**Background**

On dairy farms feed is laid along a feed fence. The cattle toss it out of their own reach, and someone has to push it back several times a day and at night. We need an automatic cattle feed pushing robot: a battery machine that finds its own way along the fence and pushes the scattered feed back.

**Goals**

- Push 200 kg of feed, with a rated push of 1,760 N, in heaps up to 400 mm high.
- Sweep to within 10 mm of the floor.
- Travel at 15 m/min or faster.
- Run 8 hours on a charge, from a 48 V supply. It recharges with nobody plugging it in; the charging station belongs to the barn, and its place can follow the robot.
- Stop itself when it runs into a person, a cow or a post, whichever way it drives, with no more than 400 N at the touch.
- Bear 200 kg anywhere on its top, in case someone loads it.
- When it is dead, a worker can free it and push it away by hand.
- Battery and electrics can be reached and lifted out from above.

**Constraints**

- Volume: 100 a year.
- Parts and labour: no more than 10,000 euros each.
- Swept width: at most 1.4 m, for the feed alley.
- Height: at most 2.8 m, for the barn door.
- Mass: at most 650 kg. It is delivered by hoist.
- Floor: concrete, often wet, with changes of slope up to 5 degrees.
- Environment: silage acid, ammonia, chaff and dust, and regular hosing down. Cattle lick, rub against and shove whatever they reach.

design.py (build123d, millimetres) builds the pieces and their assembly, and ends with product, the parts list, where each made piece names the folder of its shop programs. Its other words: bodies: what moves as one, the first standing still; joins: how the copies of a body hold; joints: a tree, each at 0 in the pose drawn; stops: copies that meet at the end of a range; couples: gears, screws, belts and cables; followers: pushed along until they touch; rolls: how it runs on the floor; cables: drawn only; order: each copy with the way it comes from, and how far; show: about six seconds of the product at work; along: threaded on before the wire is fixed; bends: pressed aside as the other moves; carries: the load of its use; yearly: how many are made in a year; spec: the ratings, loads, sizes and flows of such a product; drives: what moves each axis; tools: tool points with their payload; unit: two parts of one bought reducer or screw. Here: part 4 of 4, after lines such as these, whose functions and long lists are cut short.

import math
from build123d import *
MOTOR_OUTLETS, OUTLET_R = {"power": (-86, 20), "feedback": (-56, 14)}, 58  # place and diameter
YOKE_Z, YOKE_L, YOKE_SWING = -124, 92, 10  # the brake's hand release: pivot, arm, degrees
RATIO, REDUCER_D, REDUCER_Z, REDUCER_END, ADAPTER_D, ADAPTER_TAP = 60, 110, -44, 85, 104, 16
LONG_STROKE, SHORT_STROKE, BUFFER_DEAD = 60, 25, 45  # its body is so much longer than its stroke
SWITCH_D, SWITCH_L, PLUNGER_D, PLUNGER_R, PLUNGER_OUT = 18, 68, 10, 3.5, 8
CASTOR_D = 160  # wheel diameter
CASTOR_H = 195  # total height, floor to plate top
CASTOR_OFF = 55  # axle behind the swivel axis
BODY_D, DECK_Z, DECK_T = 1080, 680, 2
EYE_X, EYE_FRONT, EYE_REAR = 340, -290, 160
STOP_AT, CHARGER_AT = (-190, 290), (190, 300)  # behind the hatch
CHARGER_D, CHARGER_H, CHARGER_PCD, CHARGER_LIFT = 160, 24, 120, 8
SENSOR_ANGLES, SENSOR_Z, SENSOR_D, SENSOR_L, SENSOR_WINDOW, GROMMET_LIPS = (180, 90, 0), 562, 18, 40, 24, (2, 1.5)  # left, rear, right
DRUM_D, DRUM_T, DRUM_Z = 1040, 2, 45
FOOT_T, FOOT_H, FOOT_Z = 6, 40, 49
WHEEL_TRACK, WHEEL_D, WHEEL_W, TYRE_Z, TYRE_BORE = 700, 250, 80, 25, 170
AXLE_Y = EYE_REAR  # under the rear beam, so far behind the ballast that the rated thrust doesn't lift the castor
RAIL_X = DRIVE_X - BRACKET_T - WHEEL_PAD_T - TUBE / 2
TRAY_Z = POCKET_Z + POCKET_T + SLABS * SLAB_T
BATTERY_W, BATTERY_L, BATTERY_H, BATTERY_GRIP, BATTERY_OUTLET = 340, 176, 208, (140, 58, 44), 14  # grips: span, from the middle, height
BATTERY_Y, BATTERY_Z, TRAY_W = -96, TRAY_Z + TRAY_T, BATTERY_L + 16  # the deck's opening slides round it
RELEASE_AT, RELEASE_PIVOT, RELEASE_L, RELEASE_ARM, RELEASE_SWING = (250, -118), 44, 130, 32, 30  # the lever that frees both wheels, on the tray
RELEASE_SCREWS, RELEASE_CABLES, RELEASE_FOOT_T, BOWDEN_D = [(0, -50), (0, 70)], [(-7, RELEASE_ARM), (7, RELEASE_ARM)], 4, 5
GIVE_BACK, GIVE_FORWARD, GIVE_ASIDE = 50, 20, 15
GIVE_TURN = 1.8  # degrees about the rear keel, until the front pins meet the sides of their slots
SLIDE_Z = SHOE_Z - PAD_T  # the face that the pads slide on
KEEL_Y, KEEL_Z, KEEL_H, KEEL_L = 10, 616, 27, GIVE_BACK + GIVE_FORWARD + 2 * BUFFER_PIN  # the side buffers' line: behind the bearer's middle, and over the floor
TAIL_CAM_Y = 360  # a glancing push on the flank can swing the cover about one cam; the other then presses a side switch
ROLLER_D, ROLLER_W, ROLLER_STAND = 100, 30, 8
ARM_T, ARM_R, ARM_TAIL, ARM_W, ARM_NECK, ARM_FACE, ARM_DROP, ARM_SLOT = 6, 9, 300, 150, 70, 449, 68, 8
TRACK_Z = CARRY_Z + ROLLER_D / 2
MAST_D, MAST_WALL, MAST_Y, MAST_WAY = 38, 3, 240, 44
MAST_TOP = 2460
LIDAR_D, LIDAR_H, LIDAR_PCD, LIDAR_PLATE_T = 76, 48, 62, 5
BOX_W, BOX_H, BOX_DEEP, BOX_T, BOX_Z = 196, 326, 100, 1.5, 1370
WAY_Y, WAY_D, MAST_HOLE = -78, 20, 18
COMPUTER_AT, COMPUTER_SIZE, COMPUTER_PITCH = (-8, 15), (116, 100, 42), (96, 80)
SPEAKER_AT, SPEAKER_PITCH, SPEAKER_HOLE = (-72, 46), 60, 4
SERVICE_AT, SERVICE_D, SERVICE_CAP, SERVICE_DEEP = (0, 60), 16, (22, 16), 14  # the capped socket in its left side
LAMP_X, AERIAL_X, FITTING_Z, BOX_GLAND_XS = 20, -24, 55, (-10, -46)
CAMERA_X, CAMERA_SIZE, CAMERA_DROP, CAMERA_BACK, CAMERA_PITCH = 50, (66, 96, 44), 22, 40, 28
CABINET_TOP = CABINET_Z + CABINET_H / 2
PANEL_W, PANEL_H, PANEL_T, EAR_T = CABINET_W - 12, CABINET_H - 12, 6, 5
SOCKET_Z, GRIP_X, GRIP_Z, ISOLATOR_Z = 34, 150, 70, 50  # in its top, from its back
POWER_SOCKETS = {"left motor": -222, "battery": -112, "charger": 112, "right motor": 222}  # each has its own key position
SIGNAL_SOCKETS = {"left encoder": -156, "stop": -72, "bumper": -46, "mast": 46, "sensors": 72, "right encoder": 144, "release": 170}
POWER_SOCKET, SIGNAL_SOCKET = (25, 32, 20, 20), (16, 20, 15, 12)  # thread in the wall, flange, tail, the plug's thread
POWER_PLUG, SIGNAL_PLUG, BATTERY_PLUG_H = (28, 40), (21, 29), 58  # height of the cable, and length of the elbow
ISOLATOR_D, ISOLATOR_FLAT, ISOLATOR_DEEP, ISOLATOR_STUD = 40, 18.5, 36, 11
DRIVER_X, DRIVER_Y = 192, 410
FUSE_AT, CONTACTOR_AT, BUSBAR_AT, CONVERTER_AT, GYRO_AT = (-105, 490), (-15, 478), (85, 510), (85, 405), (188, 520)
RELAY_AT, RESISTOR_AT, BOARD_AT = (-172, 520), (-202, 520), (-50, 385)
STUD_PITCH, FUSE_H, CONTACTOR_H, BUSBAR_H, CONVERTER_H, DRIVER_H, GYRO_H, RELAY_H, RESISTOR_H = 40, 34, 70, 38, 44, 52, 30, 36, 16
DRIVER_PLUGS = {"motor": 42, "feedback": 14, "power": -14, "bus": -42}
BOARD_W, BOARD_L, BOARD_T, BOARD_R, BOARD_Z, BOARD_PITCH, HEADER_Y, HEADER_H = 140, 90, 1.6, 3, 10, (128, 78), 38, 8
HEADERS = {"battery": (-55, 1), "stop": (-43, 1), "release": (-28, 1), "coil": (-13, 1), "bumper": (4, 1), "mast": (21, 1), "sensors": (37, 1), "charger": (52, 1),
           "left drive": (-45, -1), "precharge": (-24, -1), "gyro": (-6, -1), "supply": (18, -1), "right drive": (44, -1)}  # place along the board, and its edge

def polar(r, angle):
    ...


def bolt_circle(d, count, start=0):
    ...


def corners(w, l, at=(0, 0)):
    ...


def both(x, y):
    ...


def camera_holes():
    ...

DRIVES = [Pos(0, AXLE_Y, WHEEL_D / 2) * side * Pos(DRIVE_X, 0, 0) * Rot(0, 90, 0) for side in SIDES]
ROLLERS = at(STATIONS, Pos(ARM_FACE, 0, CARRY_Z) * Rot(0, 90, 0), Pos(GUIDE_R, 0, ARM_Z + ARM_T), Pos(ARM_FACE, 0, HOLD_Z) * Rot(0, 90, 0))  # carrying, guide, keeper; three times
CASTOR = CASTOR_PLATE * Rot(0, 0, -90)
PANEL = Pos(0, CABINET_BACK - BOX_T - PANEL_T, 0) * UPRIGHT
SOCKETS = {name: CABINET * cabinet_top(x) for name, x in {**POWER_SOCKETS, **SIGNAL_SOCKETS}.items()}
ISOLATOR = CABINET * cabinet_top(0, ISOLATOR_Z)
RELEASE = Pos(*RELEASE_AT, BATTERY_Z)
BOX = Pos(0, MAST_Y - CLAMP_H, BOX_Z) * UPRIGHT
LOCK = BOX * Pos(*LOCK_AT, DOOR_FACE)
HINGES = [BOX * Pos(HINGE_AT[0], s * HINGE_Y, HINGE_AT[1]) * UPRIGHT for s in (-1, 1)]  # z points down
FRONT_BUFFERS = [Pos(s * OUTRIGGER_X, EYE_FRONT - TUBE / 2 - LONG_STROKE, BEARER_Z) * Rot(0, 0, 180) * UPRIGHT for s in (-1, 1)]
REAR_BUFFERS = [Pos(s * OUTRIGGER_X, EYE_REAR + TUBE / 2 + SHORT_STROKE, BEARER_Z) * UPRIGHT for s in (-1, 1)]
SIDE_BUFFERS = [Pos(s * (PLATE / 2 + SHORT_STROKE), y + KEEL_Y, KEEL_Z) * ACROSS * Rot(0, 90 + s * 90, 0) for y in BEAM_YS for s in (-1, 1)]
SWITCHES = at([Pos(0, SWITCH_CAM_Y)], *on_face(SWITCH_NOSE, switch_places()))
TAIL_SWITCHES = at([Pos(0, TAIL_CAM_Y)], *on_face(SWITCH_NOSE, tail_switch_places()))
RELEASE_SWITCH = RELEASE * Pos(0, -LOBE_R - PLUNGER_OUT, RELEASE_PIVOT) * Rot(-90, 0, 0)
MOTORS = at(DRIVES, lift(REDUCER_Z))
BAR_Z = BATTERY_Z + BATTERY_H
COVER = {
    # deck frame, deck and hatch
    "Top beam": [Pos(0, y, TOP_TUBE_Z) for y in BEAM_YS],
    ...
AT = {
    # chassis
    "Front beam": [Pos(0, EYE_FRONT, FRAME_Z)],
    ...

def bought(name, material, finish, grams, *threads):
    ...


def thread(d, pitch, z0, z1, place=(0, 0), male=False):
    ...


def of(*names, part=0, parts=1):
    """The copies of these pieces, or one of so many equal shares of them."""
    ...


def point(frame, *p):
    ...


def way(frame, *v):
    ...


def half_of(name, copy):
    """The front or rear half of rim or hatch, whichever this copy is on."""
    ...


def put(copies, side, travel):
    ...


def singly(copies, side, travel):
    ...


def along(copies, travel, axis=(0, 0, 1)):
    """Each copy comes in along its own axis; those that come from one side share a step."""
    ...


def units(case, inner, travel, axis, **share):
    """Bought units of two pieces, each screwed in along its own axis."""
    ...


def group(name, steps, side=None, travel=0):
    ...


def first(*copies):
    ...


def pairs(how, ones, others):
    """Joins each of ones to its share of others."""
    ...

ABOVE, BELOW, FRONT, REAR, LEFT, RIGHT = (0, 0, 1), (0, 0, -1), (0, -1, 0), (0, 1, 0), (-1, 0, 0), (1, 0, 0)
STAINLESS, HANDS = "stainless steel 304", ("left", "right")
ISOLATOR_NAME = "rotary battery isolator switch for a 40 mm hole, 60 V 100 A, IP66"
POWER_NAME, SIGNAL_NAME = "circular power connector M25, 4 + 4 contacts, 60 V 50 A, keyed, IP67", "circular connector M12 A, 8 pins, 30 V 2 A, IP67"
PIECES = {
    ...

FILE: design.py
    "Isolator handle": bought(ISOLATOR_NAME, "PA6", "red plastic", 22),
    "Isolator nut": bought("panel nut M40 x 1.5, nylon", "PA6", "black plastic", 5, thread(ISOLATOR_D, 1.5, 0, 6)),
    "Power socket": bought(POWER_NAME + ", panel socket", "brass", "nickel", 60, thread(POWER_SOCKET[0], 1.5, 0, -POWER_SOCKET[2], male=True), thread(POWER_SOCKET[3], 1, 4, -5)),
    "Power socket nut": bought("panel nut M25 x 1.5, nickel-plated", "brass", "nickel", 9, thread(POWER_SOCKET[0], 1.5, 0, 4)),
    "Power plug": bought(POWER_NAME + ", angled plug", "PA6", "black plastic", 70, thread(POWER_SOCKET[3], 1, 4, -4.5, male=True)),
    "Battery plug": bought(POWER_NAME + ", straight plug", "PA6", "black plastic", 65, thread(POWER_SOCKET[3], 1, 4, -4.5, male=True)),
    "Signal socket": bought(SIGNAL_NAME + ", panel socket", "brass", "nickel", 21, thread(SIGNAL_SOCKET[0], 1.5, 0, -SIGNAL_SOCKET[2], male=True), thread(SIGNAL_SOCKET[3], 1, 4, -5)),
    **dict.fromkeys(("Signal socket nut", "Service socket nut"), bought("panel nut M16 x 1.5, nickel-plated", "brass", "nickel", 2.8, thread(SIGNAL_SOCKET[0], 1.5, 0, 3))),
    "Service socket": bought("USB panel socket M16 x 1.5 with screw cap, IP67", "PA6", "#c9c8b8 plastic", 9, thread(SERVICE_D, 1.5, 0, -SERVICE_DEEP, male=True)),
    "Signal plug": bought(SIGNAL_NAME + ", angled plug", "PA6", "black plastic", 23, thread(SIGNAL_SOCKET[3], 1, 4, -4.5, male=True)),
    "Contactor": bought("sealed DC contactor 100 A, coil 24 V 4 W, with a mirror contact", "PA6", "black plastic", 350),
    "Precharge relay": bought("DC relay 60 V 10 A, coil 24 V 1.5 W", "PA6", "black plastic", 40),
    "Precharge resistor": bought("aluminium-housed resistor 15 ohm 25 W", "aluminium", "brass", 18),
    "Distribution block": bought("two-pole distribution terminal block 100 A, M6 studs", "PA6", "grey plastic", 130),
    "Converter": bought("DC/DC converter 48 V to 24 V, 150 W, fused input, IP67", "aluminium", "aluminium", 480),
    "Motor driver": bought("brushless servo driver 48 V, 15 A, 30 A peak, CAN, encoder input, safe torque off, forward and reverse limit inputs, brake terminals", "aluminium", "black", 620),
    "Gyroscope": bought("gyroscope and tilt sensor, CAN, 24 V 0.5 W", "aluminium", "#c8641e paint", 70),
    "Charging receiver": bought("wireless charging receiver 58.4 V 10 A, CAN, potted, IP67", "PC", "dark grey plastic", 1100, *[thread(5, 0.8, 0, 12, p) for p in bolt_circle(CHARGER_PCD, 4, 45)]),
    "Infrared sensor": bought("infrared distance sensor M18 x 1, 24 V 1 W, IP67", "brass", "nickel", 45, thread(SENSOR_D, 1, 0, -SENSOR_L, male=True)),
    **dict.fromkeys(("Sensor nut", "Switch nut"), bought("panel nut M18 x 1, nickel-plated", "brass", "nickel", 8, thread(SENSOR_D, 1, 0, 4))),
    "Lidar": bought("360 degree lidar sensor, 30 m, 5 V 2 W, IP65", "PC", "black plastic", 190, *[thread(5, 0.8, 0, 10, p) for p in bolt_circle(LIDAR_PCD, 3, 90)]),
    "Depth camera": bought("depth camera, USB, 5 V 3 W, IP65", "PC", "black plastic", 220, *[thread(4, 0.7, 0, 8, p) for p in camera_holes()]),
    "Computer": bought("fanless navigation computer with Wi-Fi, CAN and audio, 24 V 15 W", "aluminium", "black", 560, *[thread(4, 0.7, 0, 8, p) for p in corners(*COMPUTER_PITCH)]),
    "Speaker": bought("waterproof speaker 48 mm, 8 ohm 3 W", "ABS", "black plastic", 45, *[thread(4, 0.7, 0, 6, p) for p in both(0, SPEAKER_PITCH / 2)]),
    "Lamp": bought("signal lamp 22 mm, domed, LED, 24 V 0.5 W, yellow", "PC", "#d8d2a0 plastic", 18, thread(22, 1.5, 0, -20, male=True)),
    "Lamp nut": bought("panel nut M22 x 1.5, nylon", "PA6", "black plastic", 2, thread(22, 1.5, 0, 5)),
    "Aerial": bought("Wi-Fi whip aerial with an M8 stud", "TPU", "black plastic", 14, thread(8, 1.25, 0, -12, male=True)),
}

# TIG welds. The band to the deck, the hatch, its rim on the deck and the cabinet are welded tight all round; other long seams are stitched.
WELDS = [
    *[[rail, beam, "weld"] for rail in of("Side rail")[:2] for beam in of("Front beam", "Rear beam")],
    *[[post, beam, "weld"] for post, beam in zip(of("Post"), 2 * of("Front beam", "Rear beam"))],
    *pairs("weld", of("Post cap"), of("Post")), *pairs("weld", of("Wheel pad"), of("Side rail")[:2]), *pairs("weld", of("Station pad"), 2 * of("Rear beam") + of("Front beam")),
    *[[cheek, other, "weld"] for cheek in of("Cheek") for other in ("Front beam-1", "Castor seat-1", "Station pad-3")],
    *pairs("weld", of("Side rail")[:2] + of("Pocket end", "Tie block"), of("Pocket")), *pairs("weld", of("Wheel pad"), of("Rear beam")), *pairs("weld", of("Cabinet rest"), of("Side rail")[:2]),
    ["Foot hoop-1", "Foot ring-1", "weld"],  # in the groove on their outside, and ground flush before they go into the shell
    *pairs("weld", of("Foot ring", "Foot hoop", "Track ring", "Flap tab"), of("Drum shell")), *pairs("weld", of("Track ring"), of("Track rail")),
    *pairs("weld", of("Track ring"), of("Track ring")[1:] + of("Track ring")[:1]),  # the butts are ground flush for the rollers
    *pairs("weld", of("Eye block"), of("Side rail")[2:]), *pairs("weld", of("Eye block"), 2 * of("Top beam")),
    *pairs("weld", of("Top beam", "Nose tube", "Tail tube", "Mast pad", "Switch cam") + of("Side rail")[2:], of("Carrier")), ["Mast pad-1", "Top beam-2", "weld"],
    *pairs("weld", of("Nose tube", "Tail tube"), of("Top beam")), *pairs("weld", of("Slide shoe"), of("Top beam")), *pairs("weld", of("Keel"), of("Top beam")),
    *pairs("weld", of("Tail tube"), of("Mast pad")), *pairs("weld", of("Hanging lug"), of("Nose tube", "Tail tube")),
    *pairs("weld", of("Slide plate"), of("Bearer")), *pairs("weld", of("Side lug"), of("Bearer")), *pairs("weld", of("Switch plate", "Tail switch plate"), of("Bearer")),
    *pairs("weld", of("Band", "Hatch rim", "Latch hook"), of("Deck")), ["Hatch rim-1", "Hatch rim-2", "weld"], *[[guide, half_of("Hatch rim", guide), "weld"] for guide in of("Hatch guide")],
    *pairs("weld", of("Hatch wall"), of("Hatch")), ["Hatch wall-1", "Hatch wall-2", "weld"],
    *pairs("weld", of("Bead", "Band ring"), of("Band")), *pairs("weld", of("Band ring"), of("Band ring")[1:] + of("Band ring")[:1]), *pairs("weld", of("Cabinet foot"), of("Cabinet")),
    *pairs("weld", of("Mast flange", "Lidar plate"), of("Mast")), *pairs("weld", of("Box lug", "Lock strike"), of("Control box")), *pairs("weld", of("Door lug"), of("Door")),
]
# Screws without a lock nut are set with medium threadlocker, and flanges, caps and the deck's screws with sealant; neither is drawn
# Each gearbox is piloted on its motor; its input floats on the motor's shaft and is driven by the key.
FITS = [
    *pairs("press", of("Tyre"), of("Hub")), *pairs("press", of("Wheel dowel"), of("Wheel pad")), *pairs("press", of("Output dowel"), of("Reducer output")), *pairs("press", of("Mast dowel"), of("Mast pad")),
    *pairs("press", of("Roller bearing outer"), of("Roller")), *[[nut, half_of("Hatch wall", nut), "press"] for nut in of("Latch nut")],
    *pairs("press", of("Hinge pin"), of("Box lug")), *pairs("press", of("Lock nut"), of("Door")), *pairs("snap", of("Sensor grommet"), of("Band")),
    *pairs("glue", of("Band ring"), of("Drum brush")), *pairs("clamp", of("Mast clamp"), of("Mast")),
    ["Hatch gasket-1", "Hatch-1", "glue"], ["Door seal-1", "Door-1", "glue"], ["Lid seal-1", "Cabinet lid-1", "glue"], ["Grommet-1", "Control box-1", "snap"],
]

WHEEL_PIECES = ("Hub", "Tyre", "Hub cap", "Cap screw", "Output screw", "Output dowel", "Reducer output")
ROTOR_PIECES = ("Motor rotor", "Rotor key", "Reducer input")
ROLLER_NAMES = [f"{kind} roller {k + 1}" for k in range(3) for kind in ("carrying", "guide", "keeper")]
PLUNGER_NAMES = [f"{side} plunger" for side in ("right", "rear", "left", "front", "right tail", "left tail")]
BUFFER_NAMES = [f"{place} buffer" for place in ("left nose", "right nose", "left tail", "right tail", "left front", "right front", "left rear", "right rear")]
BUFFERS = [(frame, body, stroke) for frames, body, stroke in ((FRONT_BUFFERS, "bumper", LONG_STROKE), (REAR_BUFFERS, "bumper", SHORT_STROKE), (SIDE_BUFFERS, "chassis", SHORT_STROKE))
           for frame in frames]
BUFFER_PINS = of("Front buffer pin", "Rear buffer pin", "Side buffer pin")
BODIES = {
    "chassis": of("Front beam"),
    "drum": of("Drum shell", "Foot ring", "Foot hoop", "Track ring", "Track rail", "Skirt", "Skirt strip", "Skirt screw", "Flap tab", "Flap", "Flap washer", "Flap screw"),
    "bumper": of(*COVER) + of("Side rail", part=1, parts=2) + of("Handle", "Handle washer", "Handle screw", parts=2),
    **{name: [pin] for name, pin in zip(BUFFER_NAMES, BUFFER_PINS)},
    **{name: [plunger] for name, plunger in zip(PLUNGER_NAMES, of("Switch plunger"))},
    **{f"{hand} wheel": of(*WHEEL_PIECES, part=k, parts=2) for k, hand in enumerate(HANDS)},
    **{f"{hand} rotor": of(*ROTOR_PIECES, part=k, parts=2) for k, hand in enumerate(HANDS)},
    **{f"{hand} brake": [lever] for hand, lever in zip(HANDS, of("Brake lever"))},
    **{name: of("Roller", "Roller bearing outer", part=k, parts=len(ROLLERS)) for k, name in enumerate(ROLLER_NAMES)},
    "castor swivel": of("Castor fork"),
    "castor wheel": of("Castor wheel"),
    "brake release": of("Release lever"),
    "release plunger": of("Release plunger"),
    "isolator": of("Isolator handle"),
    "door": of("Door", "Door lug", "Door seal", "Lock housing", "Lock nut", "Lock screw"),
    "door lock": of("Lock handle"),
}  # the hatch lifts off when its four latches are thrown over; both are drawn shut, as part of the cover


def slide(name, place, axis, **more):
    return {**hinge(name, place, axis, **more), "type": "slide"}


def hinge(name, place, axis, on="chassis", **more):
    return {"name": name, "type": "hinge", "on": on, "moves": name, "at": place, "axis": list(axis), **more}


JOINTS = [
    *[hinge(f"{hand} wheel", point(DRIVES[k], 0, 0, TYRE_Z + WHEEL_W / 2), RIGHT) for k, hand in enumerate(HANDS)],
    *[hinge(f"{hand} rotor", point(MOTORS[k], 0, 0, 0), RIGHT) for k, hand in enumerate(HANDS)],
    hinge("brake release", point(RELEASE, 0, 0, RELEASE_PIVOT), RIGHT, range=[0, RELEASE_SWING], holds_by=["Release lever-1", "Release base-1"]),
    *[hinge(f"{hand} brake", point(MOTORS[k], 0, 0, YOKE_Z), way(MOTORS[k], 0, -1, 0), range=[0, YOKE_SWING]) for k, hand in enumerate(HANDS)],
    hinge("isolator", point(ISOLATOR, 0, 0, 0), ABOVE, range=[0, 90], holds_by=["Isolator handle-1", "Isolator switch-1"]),
    # On each side two buffers stand at the end of their stroke, screwed in until they touch, and locked. Their 160 N centre the 87 kg cover against 85 N of friction
    # on its pads; a push of 255 N opens a switch, and it takes 325 N at the end of the travel. The cover gives straight sideways as well, which is no joint
    {"name": "bumper", "type": "turn-slide", "on": "chassis", "moves": "bumper", "at": [0, EYE_REAR + KEEL_Y, SLIDE_Z], "axis": list(REAR), "about": list(ABOVE),
     "range": {"slide": [-GIVE_FORWARD, GIVE_BACK], "turn": [-GIVE_TURN, GIVE_TURN]}, "holds_by": "load"},
    *[slide(name, point(frame, 0, 0, 0), way(frame, 0, 0, 1), on=body, range=[-stroke, 0]) for name, (frame, body, stroke) in zip(BUFFER_NAMES, BUFFERS)],
    *[slide(name, point(frame, 0, 0, 0), way(frame, 0, 0, 1), range=[1 - PLUNGER_OUT, 0]) for name, frame in zip([*PLUNGER_NAMES, "release plunger"], [*SWITCHES, *TAIL_SWITCHES, RELEASE_SWITCH])],
    hinge("drum", [0, 0, TRACK_Z], ABOVE, holds_by="load"),  # the feed rolls it
    *[hinge(name, point(frame, 0, 0, ROLLER_STAND + ROLLER_W / 2), way(frame, 0, 0, 1)) for name, frame in zip(ROLLER_NAMES, ROLLERS)],
    hinge("castor swivel", point(CASTOR, 0, 0, 0), ABOVE),
    hinge("castor wheel", point(CASTOR, -CASTOR_OFF, 0, CASTOR_D / 2 - CASTOR_H), RIGHT, "castor swivel"),
    hinge("door", point(HINGES[1], 0, 0, 0), ABOVE, "bumper", range=[0, 180], after={"door lock": 90}, holds_by="hand"),
    hinge("door lock", point(LOCK, 0, 0, 0), FRONT, "door", range=[0, 90], holds_by=["Lock handle-1", "Lock housing-1"]),
]


def drive_steps(k):
    def its(*names):
        return of(*names, part=k, parts=2)

    hand, out, back = HANDS[k], way(DRIVES[k], 0, 0, 1), way(DRIVES[k], 0, 0, -1)
    motor = [*first(*its("Motor stator", "Motor rotor", "Brake lever")), *along(its("Rotor key"), 20)]
    wheel = [*first(*its("Hub")), *put(its("Tyre"), out, 100), *put(its("Hub cap"), out, 30), *put(its("Cap screw"), out, 40)]
    drive = [
        *first(*its("Wheel bracket")), *put(its("Reducer case", "Reducer input", "Reducer output"), back, 130), *put(its("Flange screw"), back, 60),
        *group(f"{hand} motor", motor, back, 50), *put(its("Motor screw"), back, 180),
        *put(its("Output dowel"), out, 20), *group(f"{hand} hub", wheel, out, 110), *put(its("Output screw"), out, 40),
    ]
    return [*put(its("Wheel dowel"), out, 30), {"group": f"{hand} drive", "steps": drive}, {"put": [f"@{hand} drive"], "path": [way(DRIVES[k], 0, 0, 12), [0, 0, -260]]},
            *put(its("Wheel bolt"), back, 40)]


def roller_steps(n):
    def its(*names):
        return of(*names, part=n, parts=len(ROLLERS))

    out, back = way(ROLLERS[n], 0, 0, 1), way(ROLLERS[n], 0, 0, -1)
    bearings = [[a, b] for a, b in zip(its("Roller bearing inner"), its("Roller bearing outer"))]
    roller = [*first(*its("Roller")), *put(bearings[0], back, 20), *put(its("Roller spacer"), out, 30), *put(bearings[1], out, 20), *put(its("Roller sleeve"), back, 45)]
    return [*group(ROLLER_NAMES[n], roller, out, 30), *put(its("Roller washer"), out, 20), *put(its("Roller bolt"), out, 70), *put(its("Roller nut"), back, 18)]


def station_steps(k):
    posts = [*put(of("Keeper post", part=k, parts=3), ABOVE, 20), *put(of("Keeper post bolt", part=k, parts=3), BELOW, 80)]
    return group(f"station {k + 1}", [*first(f"Roller bracket-{k + 1}"), *roller_steps(3 * k), *roller_steps(3 * k + 1), *posts], ABOVE, 120)


def keeper_steps(k):
    return [*group(f"keeper {k + 1}", [*first(f"Keeper-{k + 1}"), *roller_steps(3 * k + 2)], ABOVE, 220), *put(of("Keeper bolt", part=k, parts=3), ABOVE, 240)]


def bearer_steps(k, *more):
    """Its side buffers are set to a gauge as thick as the keel."""
    share = {"part": k, "parts": 2}
    steps = [*first(f"Bearer-{k + 1}"), *put(of("Slide plate", "Side lug", **share), ABOVE, 30), *more,
             *units("Side buffer", "Side buffer pin", 45, BELOW, **share), *along(of("Side buffer nut", **share), 60)]
    return group(f"bearer {k + 1}", steps, BELOW, 110)


CHASSIS_STEPS = [
    *first("Front beam-1"), *put(of("Side rail")[:2], REAR, 50), *put(of("Rear beam"), REAR, 50), *put(of("Wheel pad"), BELOW, 60),
    *group("pocket", [*first("Pocket-1"), *put(of("Pocket end"), ABOVE, 250), *put(of("Tie block"), BELOW, 20)], BELOW, 60), *put(of("Cheek"), FRONT, 60), *put(of("Castor seat"), BELOW, 30),
    *put(of("Station pad", "Cabinet rest"), ABOVE, 30), *put(of("Post"), ABOVE, 30), *put(of("Post cap"), ABOVE, 30),
]
DRUM_STEPS = [
    *first("Drum shell-1"), *group("foot", [*first("Foot ring-1"), *put(of("Foot hoop"), ABOVE, 30)], BELOW, 80),
    *singly(of("Track ring"), ABOVE, 220), *put(of("Track rail"), ABOVE, 220), *along(of("Flap tab"), 30, (1, 0, 0)),
    *along(of("Skirt"), 100, BELOW), *along(of("Skirt strip"), 60, BELOW), *along(of("Skirt screw"), 30), *along(of("Flap"), 15), *along(of("Flap washer"), 10), *along(of("Flap screw"), 18),
]
SWITCH_UNITS = units("Bumper switch", "Switch plunger", 30, ABOVE)
SWITCH_STEPS = [*put(of("Switch plate"), FRONT, 30), *SWITCH_UNITS[:4], *put(of("Switch nut")[:4], ABOVE, 80)]
TAIL_SWITCH_STEPS = [*put(of("Tail switch plate"), REAR, 30), *SWITCH_UNITS[4:], *put(of("Switch nut")[4:6], ABOVE, 80)]
DECK_FRAME_STEPS = [  # bearers, buffers and switches are fitted and set on the bench
    *first("Carrier-1"), *put(of("Top beam"), BELOW, 50), *put(of("Eye block"), BELOW, 50), *put(of("Side rail")[2:] + of("Nose tube", "Tail tube"), BELOW, 50),
    *put(of("Mast pad", "Switch cam"), BELOW, 60), *put(of("Slide shoe", "Keel", "Hanging lug"), BELOW, 30), *put(of("Mast dowel"), ABOVE, 30),
    *put(of("Slide pad"), BELOW, 30), *put(of("Slide pin"), BELOW, 30), *bearer_steps(0, *SWITCH_STEPS), *bearer_steps(1, *TAIL_SWITCH_STEPS),
    *put(of("Catch disc"), BELOW, 50), *put(of("Slide bolt"), BELOW, 50),
    *units("Front buffer", "Front buffer pin", 80, BELOW), *units("Rear buffer", "Rear buffer pin", 45, BELOW), *along(of("Buffer nut"), 95),
]
DECK_STEPS = [
    *first("Deck-1"), *singly(of("Hatch rim"), ABOVE, 30), *put(of("Latch hook", "Hatch guide"), ABOVE, 110),
    *put(of("Band"), BELOW, 30), *singly(of("Band ring"), BELOW, 30), *put(of("Bead"), BELOW, 30),
    *put(of("Stop body", "Stop head"), ABOVE, 60), *put(of("Stop nut"), BELOW, 200), *put(of("Stop contacts"), BELOW, 200),
    *put(of("Receiver gland"), BELOW, 30), *put(of("Receiver gland nut", "Receiver spacer"), ABOVE, 30),
    *put(of("Charging receiver"), ABOVE, 30), *put(of("Receiver screw"), BELOW, 30),
    *along(of("Sensor grommet"), 20), *along(of("Infrared sensor"), 50), *along(of("Sensor nut"), 50), *put(of("Drum brush"), BELOW, 40),
]
PANEL_STEPS = [
    *first("Panel-1"), *put(of("Motor driver", "Fuse", "Contactor", "Precharge relay", "Precharge resistor", "Distribution block", "Converter", "Gyroscope"), FRONT, 30),
    *put(of("Unit screw", "Standoff"), FRONT, 90), *put(of("Controller board"), FRONT, 80), *put(of("Board screw"), FRONT, 80),
]
CABINET_STEPS = [  # wired and shut on the bench
    *first("Cabinet-1"), *put(of("Cabinet foot"), BELOW, 20), *put(of("Handle")[2:], ABOVE, 20), *put(of("Handle washer")[4:], BELOW, 20), *put(of("Handle screw")[4:], BELOW, 20),
    {"group": "panel", "steps": PANEL_STEPS}, {"put": ["@panel"], "path": [[0, -50, 0], [0, 0, -3], [0, -60, 0]]},
    *put(of("Power socket", "Signal socket"), ABOVE, 30), *put(of("Power socket nut", "Signal socket nut"), BELOW, 25),
    *put(of("Isolator switch", "Isolator handle"), ABOVE, 60), *put(of("Isolator nut"), BELOW, 52),
    *put(of("Cabinet pillar"), FRONT, 100), *put(of("Sealing washer")[:4], REAR, 10), *put(of("Panel screw"), REAR, 30),
    *group("lid", [*first("Cabinet lid-1"), *put(of("Lid seal"), REAR, 30)], FRONT, 30), *put(of("Sealing washer")[4:], FRONT, 10), *put(of("Lid screw"), FRONT, 20),
]
TRAY_STEPS = [
    *first("Battery tray-1"), *put(of("Release base", "Release lever"), ABOVE, 40), *put(of("Release screw"), ABOVE, 30), *put(of("Release nut"), BELOW, 20),
    *units("Release switch", "Release plunger", 45, BELOW), *put(of("Switch nut")[6:], FRONT, 45),
]
DOOR_STEPS = [
    *first("Door-1"), *put(of("Door lug"), RIGHT, 20), *put(of("Door seal"), REAR, 30), *put(of("Lock nut"), REAR, 30),
]
BOX_STEPS = [
    *first("Control box-1"), *put(of("Box lug"), RIGHT, 20), *put(of("Lock strike"), FRONT, 30), *put(of("Grommet"), REAR, 20), *put(of("Computer"), FRONT, 110),
    *put(of("Speaker"), FRONT, 100), *along(of("Box screw")[:6], 20), *along(of("Lamp", "Aerial", "Service socket", "Camera gland", "Breather"), 45),
    *along(of("Lamp nut"), 38), *along(of("Aerial nut", "Service socket nut", "Gland nut"), 15), *put(of("Camera hanger"), BELOW, 30), *put(of("Hanger screw"), BELOW, 20), *put(of("Hanger nut"), ABOVE, 12),
    *put(of("Depth camera"), FRONT, 40), *along(of("Box screw")[6:], 20),
]
MAST_STEPS = [
    *first("Mast-1"), *put(of("Mast flange"), BELOW, 20), *put(of("Lidar plate"), ABOVE, 20), *put(of("Mast gland"), BELOW, 20), *put(of("Lidar"), ABOVE, 20), *put(of("Lidar screw"), BELOW, 20),
]
HATCH_STEPS = [
    *first("Hatch-1"), *singly(of("Hatch wall"), BELOW, 30), *along(of("Latch nut"), 10), *put(of("Handle")[:2], ABOVE, 20), *put(of("Handle washer")[:4], BELOW, 120),
    *put(of("Handle screw")[:4], BELOW, 120), *put(of("Hatch gasket"), BELOW, 120),
]
ORDER = [
    *group("chassis", CHASSIS_STEPS), *drive_steps(0), *drive_steps(1),
    *put(of("Castor shim"), BELOW, 200), *put(of("Castor plate", "Castor fork", "Castor wheel"), BELOW, 200), *put(of("Castor bolt"), BELOW, 200),
    *[step for k in range(3) for step in station_steps(k)], *put(of("Station washer"), ABOVE, 60), *put(of("Station bolt"), ABOVE, 60),
    *singly(of("Ballast slab"), ABOVE, 600), *group("tray", TRAY_STEPS, ABOVE, 200), *put(of("Tie rod"), ABOVE, 700), *put(of("Tie washer"), ABOVE, 260), *put(of("Tie nut")[:2], ABOVE, 260),
    *group("drum", DRUM_STEPS, ABOVE, 760), *[step for k in range(3) for step in keeper_steps(k)],
    *group("deck frame", DECK_FRAME_STEPS, ABOVE, 260), *put(of("Post screw"), ABOVE, 130),
    *group("deck", DECK_STEPS, ABOVE, 280), *put(of("Deck screw", "Eye bolt"), ABOVE, 40),
    *group("mast", MAST_STEPS, ABOVE, 120), *put(of("Mast screw"), ABOVE, 40),
    *put(of("Mast clamp")[:2], FRONT, 40), *group("control box", BOX_STEPS, FRONT, 60), *put(of("Mast clamp")[2:], REAR, 40), *put(of("Clamp cover"), REAR, 20), *put(of("Clamp screw"), REAR, 90), *put(of("Clamp nut"), FRONT, 110),
    {"group": "door", "steps": DOOR_STEPS}, {"put": ["@door"], "from": list(FRONT), "travel": 60}, *along(of("Hinge pin"), 20),
    {"put": of("Lock housing", "Lock handle"), "turn": {"at": point(LOCK, 0, 0, 0), "axis": list(FRONT), "angle": 90}, "from": list(FRONT), "travel": 40}, *put(of("Lock screw"), FRONT, 20),
    # cabinet and battery go in, and come out, through the hatch
    *group("cabinet", CABINET_STEPS, ABOVE, 480), *put(of("Cabinet washer"), ABOVE, 480), *put(of("Cabinet screw"), ABOVE, 480), *put(of("Power plug", "Signal plug"), ABOVE, 200),
    *put(of("Battery"), ABOVE, 300), *put(of("Battery bar"), ABOVE, 100), *put(of("Tie nut")[2:], ABOVE, 100), *put(of("Battery plug"), ABOVE, 200),
    *group("hatch", HATCH_STEPS, ABOVE, 120), *along(of("Toggle latch"), 14), *along(of("Latch screw"), 12),
]


def drum_at(degrees):
    """The drum's angle, with that of the rollers under its track."""
    return {"drum": degrees, **dict.fromkeys(ROLLER_NAMES[::3], round(-degrees * (ARM_FACE + ROLLER_STAND + ROLLER_W / 2) / (ROLLER_D / 2)))}


def cable(d, colour, *corners, ends=("chassis", "chassis"), bend=3.3, carried=0):
    """Straight runs between the corners, which are bent to a little over three diameters.
    ends are the bodies that carry its two ends; the second of them carries so many of the last corners too."""
    p = [Vector(*c) for c in corners]
    runs = [(b - a).normalized() for a, b in zip(p, p[1:])]
    bodies = [ends[0] if ends[0] == ends[1] else "chassis"] * (len(p) - 2 - carried) + [ends[1]] * carried
    through = [(ends[0], p[0], runs[0])]
    for body, corner, a, b in zip(bodies, p[1:], runs, runs[1:]):
        half = math.radians(a.get_angle(b)) / 2
        r = bend * d
        arc = [(corner - a * r * math.tan(half), a), (corner + (b - a).normalized() * r * (1 / math.cos(half) - 1), (a + b).normalized()), (corner + b * r * math.tan(half), b)]
        through += [(body, *stop) for stop in (arc if half > 0.05 else arc[1:2])]
    through.append((ends[1], p[-1], runs[-1]))
    return {"d": d, "finish": f"{colour} plastic", "through": [[body, [round(v, 1) for v in q], [round(v, 3) for v in t]] for body, q, t in through]}


def on(frame, *places):
    return [point(frame, *p) for p in places]


# ---- In the cabinet. A wire's end is a list of points, from its terminal to where it turns away from the panel.

def wire(d, colour, start, end, h):
    """From one end out to the height h over the panel, across, and in to the other."""
    def rise(points):
        return points if points[-1][2] == h else [*points, (*points[-1][:2], h)]

    return cable(d, colour, *on(PANEL, *rise(start), *rise(end)[::-1]))


def tail(name, dx=0, drop=18):
    """Down from a socket's contacts."""
    x, kind = (POWER_SOCKETS[name], POWER_SOCKET) if name in POWER_SOCKETS else (SIGNAL_SOCKETS[name], SIGNAL_SOCKET)
    y, z = CABINET_TOP - kind[2] - 4, SOCKET_Z - BOX_T - PANEL_T
    return [(x + dx, y, z), (x + dx, y - drop, z)]


def lug(stud, angle=0, run=0):
    """From a stud, sideways by a run at this angle, or else from its tip."""
    x, y, h = stud
    return [(x + u, y + v, h - 4) for u, v in (polar(3, angle), polar(3 + run, angle))] if run else [stud]


def studs(place, h):
    return [(place[0] + side * STUD_PITCH / 2, place[1], h) for side in (-1, 1)]


def header(name):
    x, edge = HEADERS[name]
    return [(BOARD_AT[0] + x, BOARD_AT[1] + edge * HEADER_Y, BOARD_Z + BOARD_T + HEADER_H)]


def top_of(place, h, dx=0, dy=0):
    return [(place[0] + dx, place[1] + dy, h)]


def driver(k, name, dx=0):
    return top_of(((2 * k - 1) * DRIVER_X, DRIVER_Y), DRIVER_H, dx, DRIVER_PLUGS[name])


FUSE_IN, FUSE_OUT = studs(FUSE_AT, FUSE_H)
CONTACTOR_IN, CONTACTOR_OUT = studs(CONTACTOR_AT, CONTACTOR_H)
PLUS, MINUS = studs(BUSBAR_AT, BUSBAR_H)
ISOLATOR_Y, ISOLATOR_H = CABINET_TOP - ISOLATOR_DEEP - 10, ISOLATOR_Z - BOX_T - PANEL_T  # of its studs, on the panel

CABINET_WIRES = [
    cable(6, "red", *on(PANEL, *tail("battery", -4, 20), *lug(FUSE_IN, 90, 20)[::-1])),
    wire(6, "black", tail("battery", 4, 30), lug(MINUS), 81),
    cable(6, "red", *on(PANEL, *lug(FUSE_OUT, 90, 8), (FUSE_OUT[0] + 20, ISOLATOR_Y - 14, ISOLATOR_H), (-ISOLATOR_STUD - 22, ISOLATOR_Y, ISOLATOR_H), (-ISOLATOR_STUD - 3, ISOLATOR_Y, ISOLATOR_H))),
    wire(6, "red", [(ISOLATOR_STUD, ISOLATOR_Y, ISOLATOR_H + 3)], lug(CONTACTOR_IN, 55, 10), CONTACTOR_H - 4),
    wire(6, "red", lug(CONTACTOR_OUT, 20, 10), lug(PLUS), CONTACTOR_H - 4),
    wire(4.5, "red", lug(PLUS, 270, 22), driver(1, "power", -8), 68),
    wire(4.5, "black", lug(MINUS, 270, 22), driver(1, "power", 8), 74),
    wire(4.5, "red", lug(PLUS, 180, 30), driver(0, "power", -8), 77),
    wire(4.5, "black", lug(MINUS, 220, 24), driver(0, "power", 8), 80),
    wire(4.5, "red", [(ISOLATOR_STUD + 3, ISOLATOR_Y, ISOLATOR_H), (ISOLATOR_STUD + 28, ISOLATOR_Y, ISOLATOR_H)], top_of(CONVERTER_AT, CONVERTER_H, -22, 42), 87),
    wire(4.5, "black", lug(MINUS, 0, 20), top_of(CONVERTER_AT, CONVERTER_H, 22, 42), 64),
    wire(4.5, "red", tail("charger", -5, 28), lug(FUSE_OUT), 74),
    cable(4.5, "black", *on(PANEL, *tail("charger", 4, 16), *lug(MINUS, 90, 16)[::-1])),
    wire(3, "red", lug(CONTACTOR_IN, 160, 10), top_of(RELAY_AT, RELAY_H, 8, 8), CONTACTOR_H - 4),
    wire(3, "red", top_of(RELAY_AT, RELAY_H, -8, 8), top_of(RESISTOR_AT, RESISTOR_H, 0, 10), 50),
    wire(3, "red", top_of(RESISTOR_AT, RESISTOR_H, 0, -10), lug(CONTACTOR_OUT), 81),
    wire(3, "black", header("precharge"), top_of(RELAY_AT, RELAY_H, 0, -8), 60),
    cable(4, "black", *on(PANEL, *header("coil"), (*header("coil")[0][:2], 40), (header("coil")[0][0], CONTACTOR_AT[1] - 8, 40), (CONTACTOR_AT[0] - 30, CONTACTOR_AT[1], 40))),
    wire(5, "grey", header("supply"), top_of(CONVERTER_AT, CONVERTER_H, 0, 42), 65),
    wire(4, "black", header("gyro"), top_of(GYRO_AT, GYRO_H), 80),
    *[wire(d, colour, header(name), tail(name, drop=drop), h) for name, d, colour, drop, h in (
        ("battery", 3, "blue", 10, 72), ("stop", 4, "yellow", 34, 55), ("release", 4, "yellow", 14, 74), ("bumper", 4, "yellow", 14, 60),
        ("mast", 4, "grey", 14, 87), ("sensors", 4, "black", 41, 56), ("charger", 3, "blue", 11, 50))],
    *[wire(7, "orange", tail(f"{hand} motor", drop=24), driver(k, "motor", (2 * k - 1) * 10), 76) for k, hand in enumerate(HANDS)],
    *[wire(4.5, "green", tail(f"{hand} encoder"), driver(k, "feedback", (1 - 2 * k) * 12), 68) for k, hand in enumerate(HANDS)],
    *[wire(5, "grey", header(f"{hand} drive"), driver(k, "bus"), 70) for k, hand in enumerate(HANDS)],
]


# ---- Outside it

def from_plug(name, y, z=None):
    """Out of an angled plug and back as far as y, and there down to the height z."""
    high, elbow = POWER_PLUG if name in POWER_SOCKETS else SIGNAL_PLUG
    x, start, level = point(SOCKETS[name], 0, elbow, high)
    return [(x, start, level), (x, y, level), *([(x, y, z)] if z else [])]


def motor_lead(k, d, colour, start, outlet):
    x, _, z = end = point(MOTORS[k], -OUTLET_R, 0, MOTOR_OUTLETS[outlet][0])
    y = start[-1][1]
    return cable(d, colour, *start, (x, y, 370), (x, y, z + 4 * d), (x, AXLE_Y, z + 4 * d), end)


def release_cable(k):
    (x, y, top), end = point(RELEASE, *RELEASE_CABLES[k], RELEASE_PIVOT - 4), point(MOTORS[k], -YOKE_L, 0, YOKE_Z - 5)
    beside, middle, across = RAIL_X + 36 + 8 * k, (2 * k - 1) * 25, 40 + 10 * k
    return cable(BOWDEN_D, "black", (x, y, top), (x, y, 440), (beside, y, 340), (beside, y, end[2]), (beside, across, end[2]), (middle, across, end[2]), (middle, AXLE_Y, end[2]), end,
                 ends=("brake release", f"{HANDS[k]} brake"), bend=8)


def from_switch(switch, dx, z):
    """Down from a bumper switch's tail to the height z."""
    x, y, top = point(switch, dx, 0, -SWITCH_L)
    return [(x, y, top), (x, y, z)]


def switch_link(a, b):
    """From the tail of one bumper switch to that of the next."""
    return cable(5, "yellow", *on(a, (4, 0, -SWITCH_L), (4, 0, -SWITCH_L - 24)), *on(b, (-4, 0, -SWITCH_L - 24), (-4, 0, -SWITCH_L)))


def sensor_link(k):
    """From the rear sensor's tail to that of a side one, along the band."""
    turn, rear, side = k - 1, AT["Infrared sensor"][1], AT["Infrared sensor"][k]
    loom = [(*polar(LOOM_R, SENSOR_ANGLES[1] - turn * step), SENSOR_Z) for step in range(12, 80, 11)]
    return cable(5, "black", *on(rear, (0, -turn * 5.5, -SENSOR_L), (0, -turn * 5.5, -SENSOR_L - 32)), *loom, *on(side, (0, 0, -SENSOR_L - 32), (0, 0, -SENSOR_L)), ends=ON_COVER)


ON_COVER, TO_COVER = ("bumper", "bumper"), ("chassis", "bumper")
LOOM_R, DROP_Y, CROSS_Y, LOOP_Z = 520, 124, 133, 480  # leads drop and cross between cabinet and bearer; those to the cover hang in loops that follow its travel
UNDER_TRAY, PIVOT_Z = TRAY_Z - 20, BATTERY_Z + RELEASE_PIVOT  # the bumper's lead runs under the tray, away from the cut edges of its lips
BATTERY_LEAD = (POWER_SOCKETS["battery"], BATTERY_Y + BATTERY_L / 2 - 10, BAR_Z + BATTERY_OUTLET)
WAY_Z = BOX_Z + WAY_Y
PORT_Z, PORTS_LOW, PORTS_HIGH = 24, COMPUTER_AT[1] - COMPUTER_SIZE[1] / 2, COMPUTER_AT[1] + COMPUTER_SIZE[1] / 2
CAMERA_PORT = -BOX_H / 2 - CAMERA_DROP - 22

# Every lead that leaves the cabinet does so by a keyed plug in its top, under the hatch.
# 48 V, 40 A: battery, fuse, isolator, contactor, distribution block (6 mm2, red and black); from there to each driver (4 mm2, 30 A peak).
# 48 V, 4 A: relay and 15 ohm lie across the contactor, feed the drivers' logic and charge them in 0.2 s; it closes only when they report 90 % on CAN.
# 48 V, 10 A: the charging receiver feeds the battery through the fuse (4 mm2). Receiver and BMS report coupling, current and charge on CAN (blue), by which the robot docks.
# 24 V, 6 A: the converter, fed from behind the isolator (4 mm2), supplies the controller board, and through it the gyroscope, the sensors and the computer.
# 5 V and 3.3 V, 0.5 A: made on the board for its own chips and gates. The computer gives 5 V to lidar and camera, and drives lamp and speaker.
# Motors: phases from their drivers (orange). Encoders: to their drivers (green).
# Brakes, 0.5 A each: switched on the board, along the CAN cable (grey) to the drivers' terminals, and on with the phases. Their coils and the contactor's
# discharge into 24 V suppressor diodes, so they fall in 20 ms. Two Bowden cables lift the brakes without power.
# Stop button and release switch lie in series, in two channels (yellow). One feeds the contactor's coil, the relay and the brakes; the other the drivers'
# safe torque off. So nothing drives while the release lever is pulled. The controller reads the second channel, and the contactor's mirror contact before each start.
# Bumper switches (yellow): their first contacts lie in series with the brakes. Their second ones feed the drivers' limit inputs: the front one "forward", the rear one
# "reverse", the side ones of nose and tail both; a driver that loses an input stops its motor and won't turn that way. Once the wheels stand, a force-guided relay on the board bridges
# the first contacts and the side ones for 3 s, and the robot creeps clear. Nothing bridges the front or rear limit, the stop button or the release switch.
# On the board, leads with unlike pins have unlike plugs: Micro-Fit 2 x 2 for the stop button, Micro-Fit 1 x 4 for the release switch, JST PH for the coils, VH for the supply, XH for the rest.
# Lugs, the board's plugs, cable ties and the glands' inserts aren't drawn
CABLES = [
    *CABINET_WIRES,
    cable(12, "black", BATTERY_LEAD, (*point(SOCKETS["battery"], 0, 0, 0)[:2], BATTERY_LEAD[2]), point(SOCKETS["battery"], 0, 0, BATTERY_PLUG_H)),
    cable(9, "black", *from_plug("charger", 135), (165, 205, CABINET_TOP + POWER_PLUG[0]), (165, 205, LOOP_Z), (*CHARGER_AT, LOOP_Z), (*CHARGER_AT, DECK_Z + CHARGER_LIFT),
          ends=TO_COVER, carried=1),
    *[motor_lead(k, 9, "orange", from_plug(f"{hand} motor", 250, 450), "power") for k, hand in enumerate(HANDS)],
    *[motor_lead(k, 5, "green", [*from_plug(f"{hand} encoder", DROP_Y, 440), (SIGNAL_SOCKETS[f"{hand} encoder"], 200, 420)], "feedback") for k, hand in enumerate(HANDS)],
    release_cable(0), release_cable(1),
    cable(5, "yellow", *from_plug("stop", DROP_Y, LOOP_Z), (STOP_AT[0] + 5, 240, LOOP_Z), (STOP_AT[0] + 5, 240, DECK_Z - 39), (STOP_AT[0] + 5, STOP_AT[1] - 15, DECK_Z - 39),
          ends=TO_COVER, carried=2),
    cable(5, "yellow", *from_plug("release", CROSS_Y, PIVOT_Z), (288, CROSS_Y, PIVOT_Z), *on(RELEASE_SWITCH, (38, 0, -SWITCH_L - 20), (0, 0, -SWITCH_L - 20), (0, 0, -SWITCH_L))),
    cable(5, "yellow", *from_plug("bumper", CROSS_Y, PIVOT_Z), *from_switch(TAIL_SWITCHES[0], -4, PIVOT_Z)[::-1]),
    switch_link(*TAIL_SWITCHES),
    cable(5, "yellow", *from_switch(TAIL_SWITCHES[1], 4, UNDER_TRAY), *[(SIGNAL_SOCKETS["bumper"], y, UNDER_TRAY) for y in (TAIL_CAM_Y, CROSS_Y)],
          (-270, CROSS_Y, UNDER_TRAY), (-270, -320, UNDER_TRAY), *from_switch(SWITCHES[0], -4, UNDER_TRAY)[::-1]),
    *[switch_link(a, b) for a, b in zip(SWITCHES, SWITCHES[1:])],
    cable(5, "black", *from_plug("sensors", DROP_Y, LOOP_Z), (SIGNAL_SOCKETS["sensors"], TAIL_CAM_Y, LOOP_Z), *on(AT["Infrared sensor"][1], (0, 0, -SENSOR_L - 70), (0, 0, -SENSOR_L)), ends=TO_COVER, carried=1),
    sensor_link(0), sensor_link(2),
    cable(6.5, "grey", *from_plug("mast", DROP_Y + 4, LOOP_Z), (0, MAST_Y, LOOP_Z), (0, MAST_Y, DECK_Z + 50), (-3, MAST_Y + 6, WAY_Z - 300), (-3, MAST_Y + 6, WAY_Z),
          *on(BOX, (-3, WAY_Y, PORT_Z), (-3, PORTS_LOW, PORT_Z)), ends=TO_COVER, carried=5),
    cable(4, "black", (3.5, MAST_Y, MAST_TOP), (3.5, MAST_Y, WAY_Z), *on(BOX, (3.5, WAY_Y, PORT_Z), (18, WAY_Y + 22, PORT_Z), (18, PORTS_LOW, PORT_Z)), ends=ON_COVER),
    cable(4.5, "black", *on(BOX, (-36, PORTS_LOW, PORT_Z), (-36, PORTS_LOW - 25, PORT_Z), (BOX_GLAND_XS[0], -125, FITTING_Z), (BOX_GLAND_XS[0], CAMERA_PORT, FITTING_Z),
                            (CAMERA_X - CAMERA_SIZE[0] / 2, CAMERA_PORT, FITTING_Z)), ends=ON_COVER),
    cable(4, "black", *on(BOX, (SERVICE_DEEP - BOX_W / 2, *SERVICE_AT), (-56, *SERVICE_AT), (-56, PORTS_LOW - 25, SERVICE_AT[1]), (-56, PORTS_LOW - 25, PORT_Z), (-56, PORTS_LOW, PORT_Z)), ends=ON_COVER),
    cable(3, "black", *on(BOX, (BOX_W / 2 - BOX_T - 20, *SPEAKER_AT), (38, *SPEAKER_AT), (38, PORTS_LOW - 16, PORT_Z), (38, PORTS_LOW, PORT_Z)), ends=ON_COVER),
    *[cable(3, "black", *on(BOX, (x, BOX_H / 2 - deep, FITTING_Z), (x, PORTS_HIGH + 42, FITTING_Z), (x, PORTS_HIGH + 16, PORT_Z), (x, PORTS_HIGH, PORT_Z)), ends=ON_COVER)
      for x, deep in ((LAMP_X, 36), (AERIAL_X, 12))],
]

FEED_POINT = [0, -DRUM_D / 2, FOOT_Z + FOOT_H / 2]

product = {
    "name": "Automatic cattle feed pushing robot",
    "yearly": 100,
    "pieces": PIECES,
    "bodies": BODIES,
    "joins": WELDS + FITS,
    "joints": JOINTS,
    "stops": [{"joint": "door", "at": 180, "between": ["Door-1", "Box lug-2"]},
              *[{"joint": "bumper.slide", "at": end, "between": ["Slide pin-1", "Slide plate-1"]} for end in (-GIVE_FORWARD, GIVE_BACK)]],
    "followers": [
        *[{"joint": name, "between": [of("Switch plunger")[k], of("Switch cam")[k // len(SWITCHES)]], "toward": 1} for k, name in enumerate(PLUNGER_NAMES)],
        *[{"joint": name, "between": [BUFFER_PINS[k], of("Bearer", "Keel")[k // 2]], "toward": 1} for k, name in enumerate(BUFFER_NAMES)],
        {"joint": "release plunger", "between": ["Release plunger-1", "Release lever-1"], "toward": 1},
    ],
    "bends": [["Drum brush-1", "Drum shell-1"]],
    "couples": [
        *[{"follows": f"{hand} rotor", "drive": f"{hand} wheel", "ratio": RATIO, "between": [f"Reducer input-{k + 1}", f"Reducer output-{k + 1}"], "unit": True} for k, hand in enumerate(HANDS)],
        *[{"follows": name, "drive": "drum", "between": [roller, "Track rail-1"], "friction": True} for name, roller in zip(ROLLER_NAMES[1::3], of("Roller")[1::3])],
        *[{"follows": f"{hand} brake", "drive": "brake release", "ratio": YOKE_SWING / RELEASE_SWING, "cable": True} for hand in HANDS],
    ],
    "rolls": {"along": list(FRONT), "wheels": [["left wheel", "Tyre-1"], ["right wheel", "Tyre-2"], ["castor wheel", "Castor wheel-1"]]},
    # 2.4 N m x 60 x 0.88 is 127 N m; the drivers are set to 110, and 150 at the peak. They hold the motor to 1375 rpm, which gives 22.9 rpm, 18 m/min. A brake holds 150 N m at its wheel.
    "drives": [{"joint": f"{hand} wheel", "by": [f"Motor stator-{k + 1}", f"Motor rotor-{k + 1}"], "rated": 110, "peak": 150, "speed": 137.5, "brake": True} for k, hand in enumerate(HANDS)],
    "tools": [{"on": "Drum shell-1", "at": FEED_POINT, "payload_kg": 200}],
    "carries": [{"on": ["Deck-1"], "newtons": 1960}],
    "cables": CABLES,
    "order": ORDER,
    "show": [
        {"move": {"roll": 1300, **drum_at(150)}, "seconds": 4.4},  # along the feed, which rolls the drum
        {"move": {"roll": 1327, "bumper.slide": 27}, "seconds": 0.3},  # the cover meets something and stands, while the chassis brakes under it
        {"move": {"roll": 1300, "bumper.slide": 0}, "seconds": 0.6},  # it creeps clear
        {"move": {"roll": 900, "castor swivel": 180, **drum_at(105)}, "seconds": 2.7},  # it backs off, and the castor swings round
    ],
    "spec": {"grams": 555000, "volts": 48, "run_hours": 8,
             "loads": [{"on": "Foot ring-1", "newtons": 1760, "way": list(REAR), "at": FEED_POINT}]},  # the feed, against the rated thrust
}
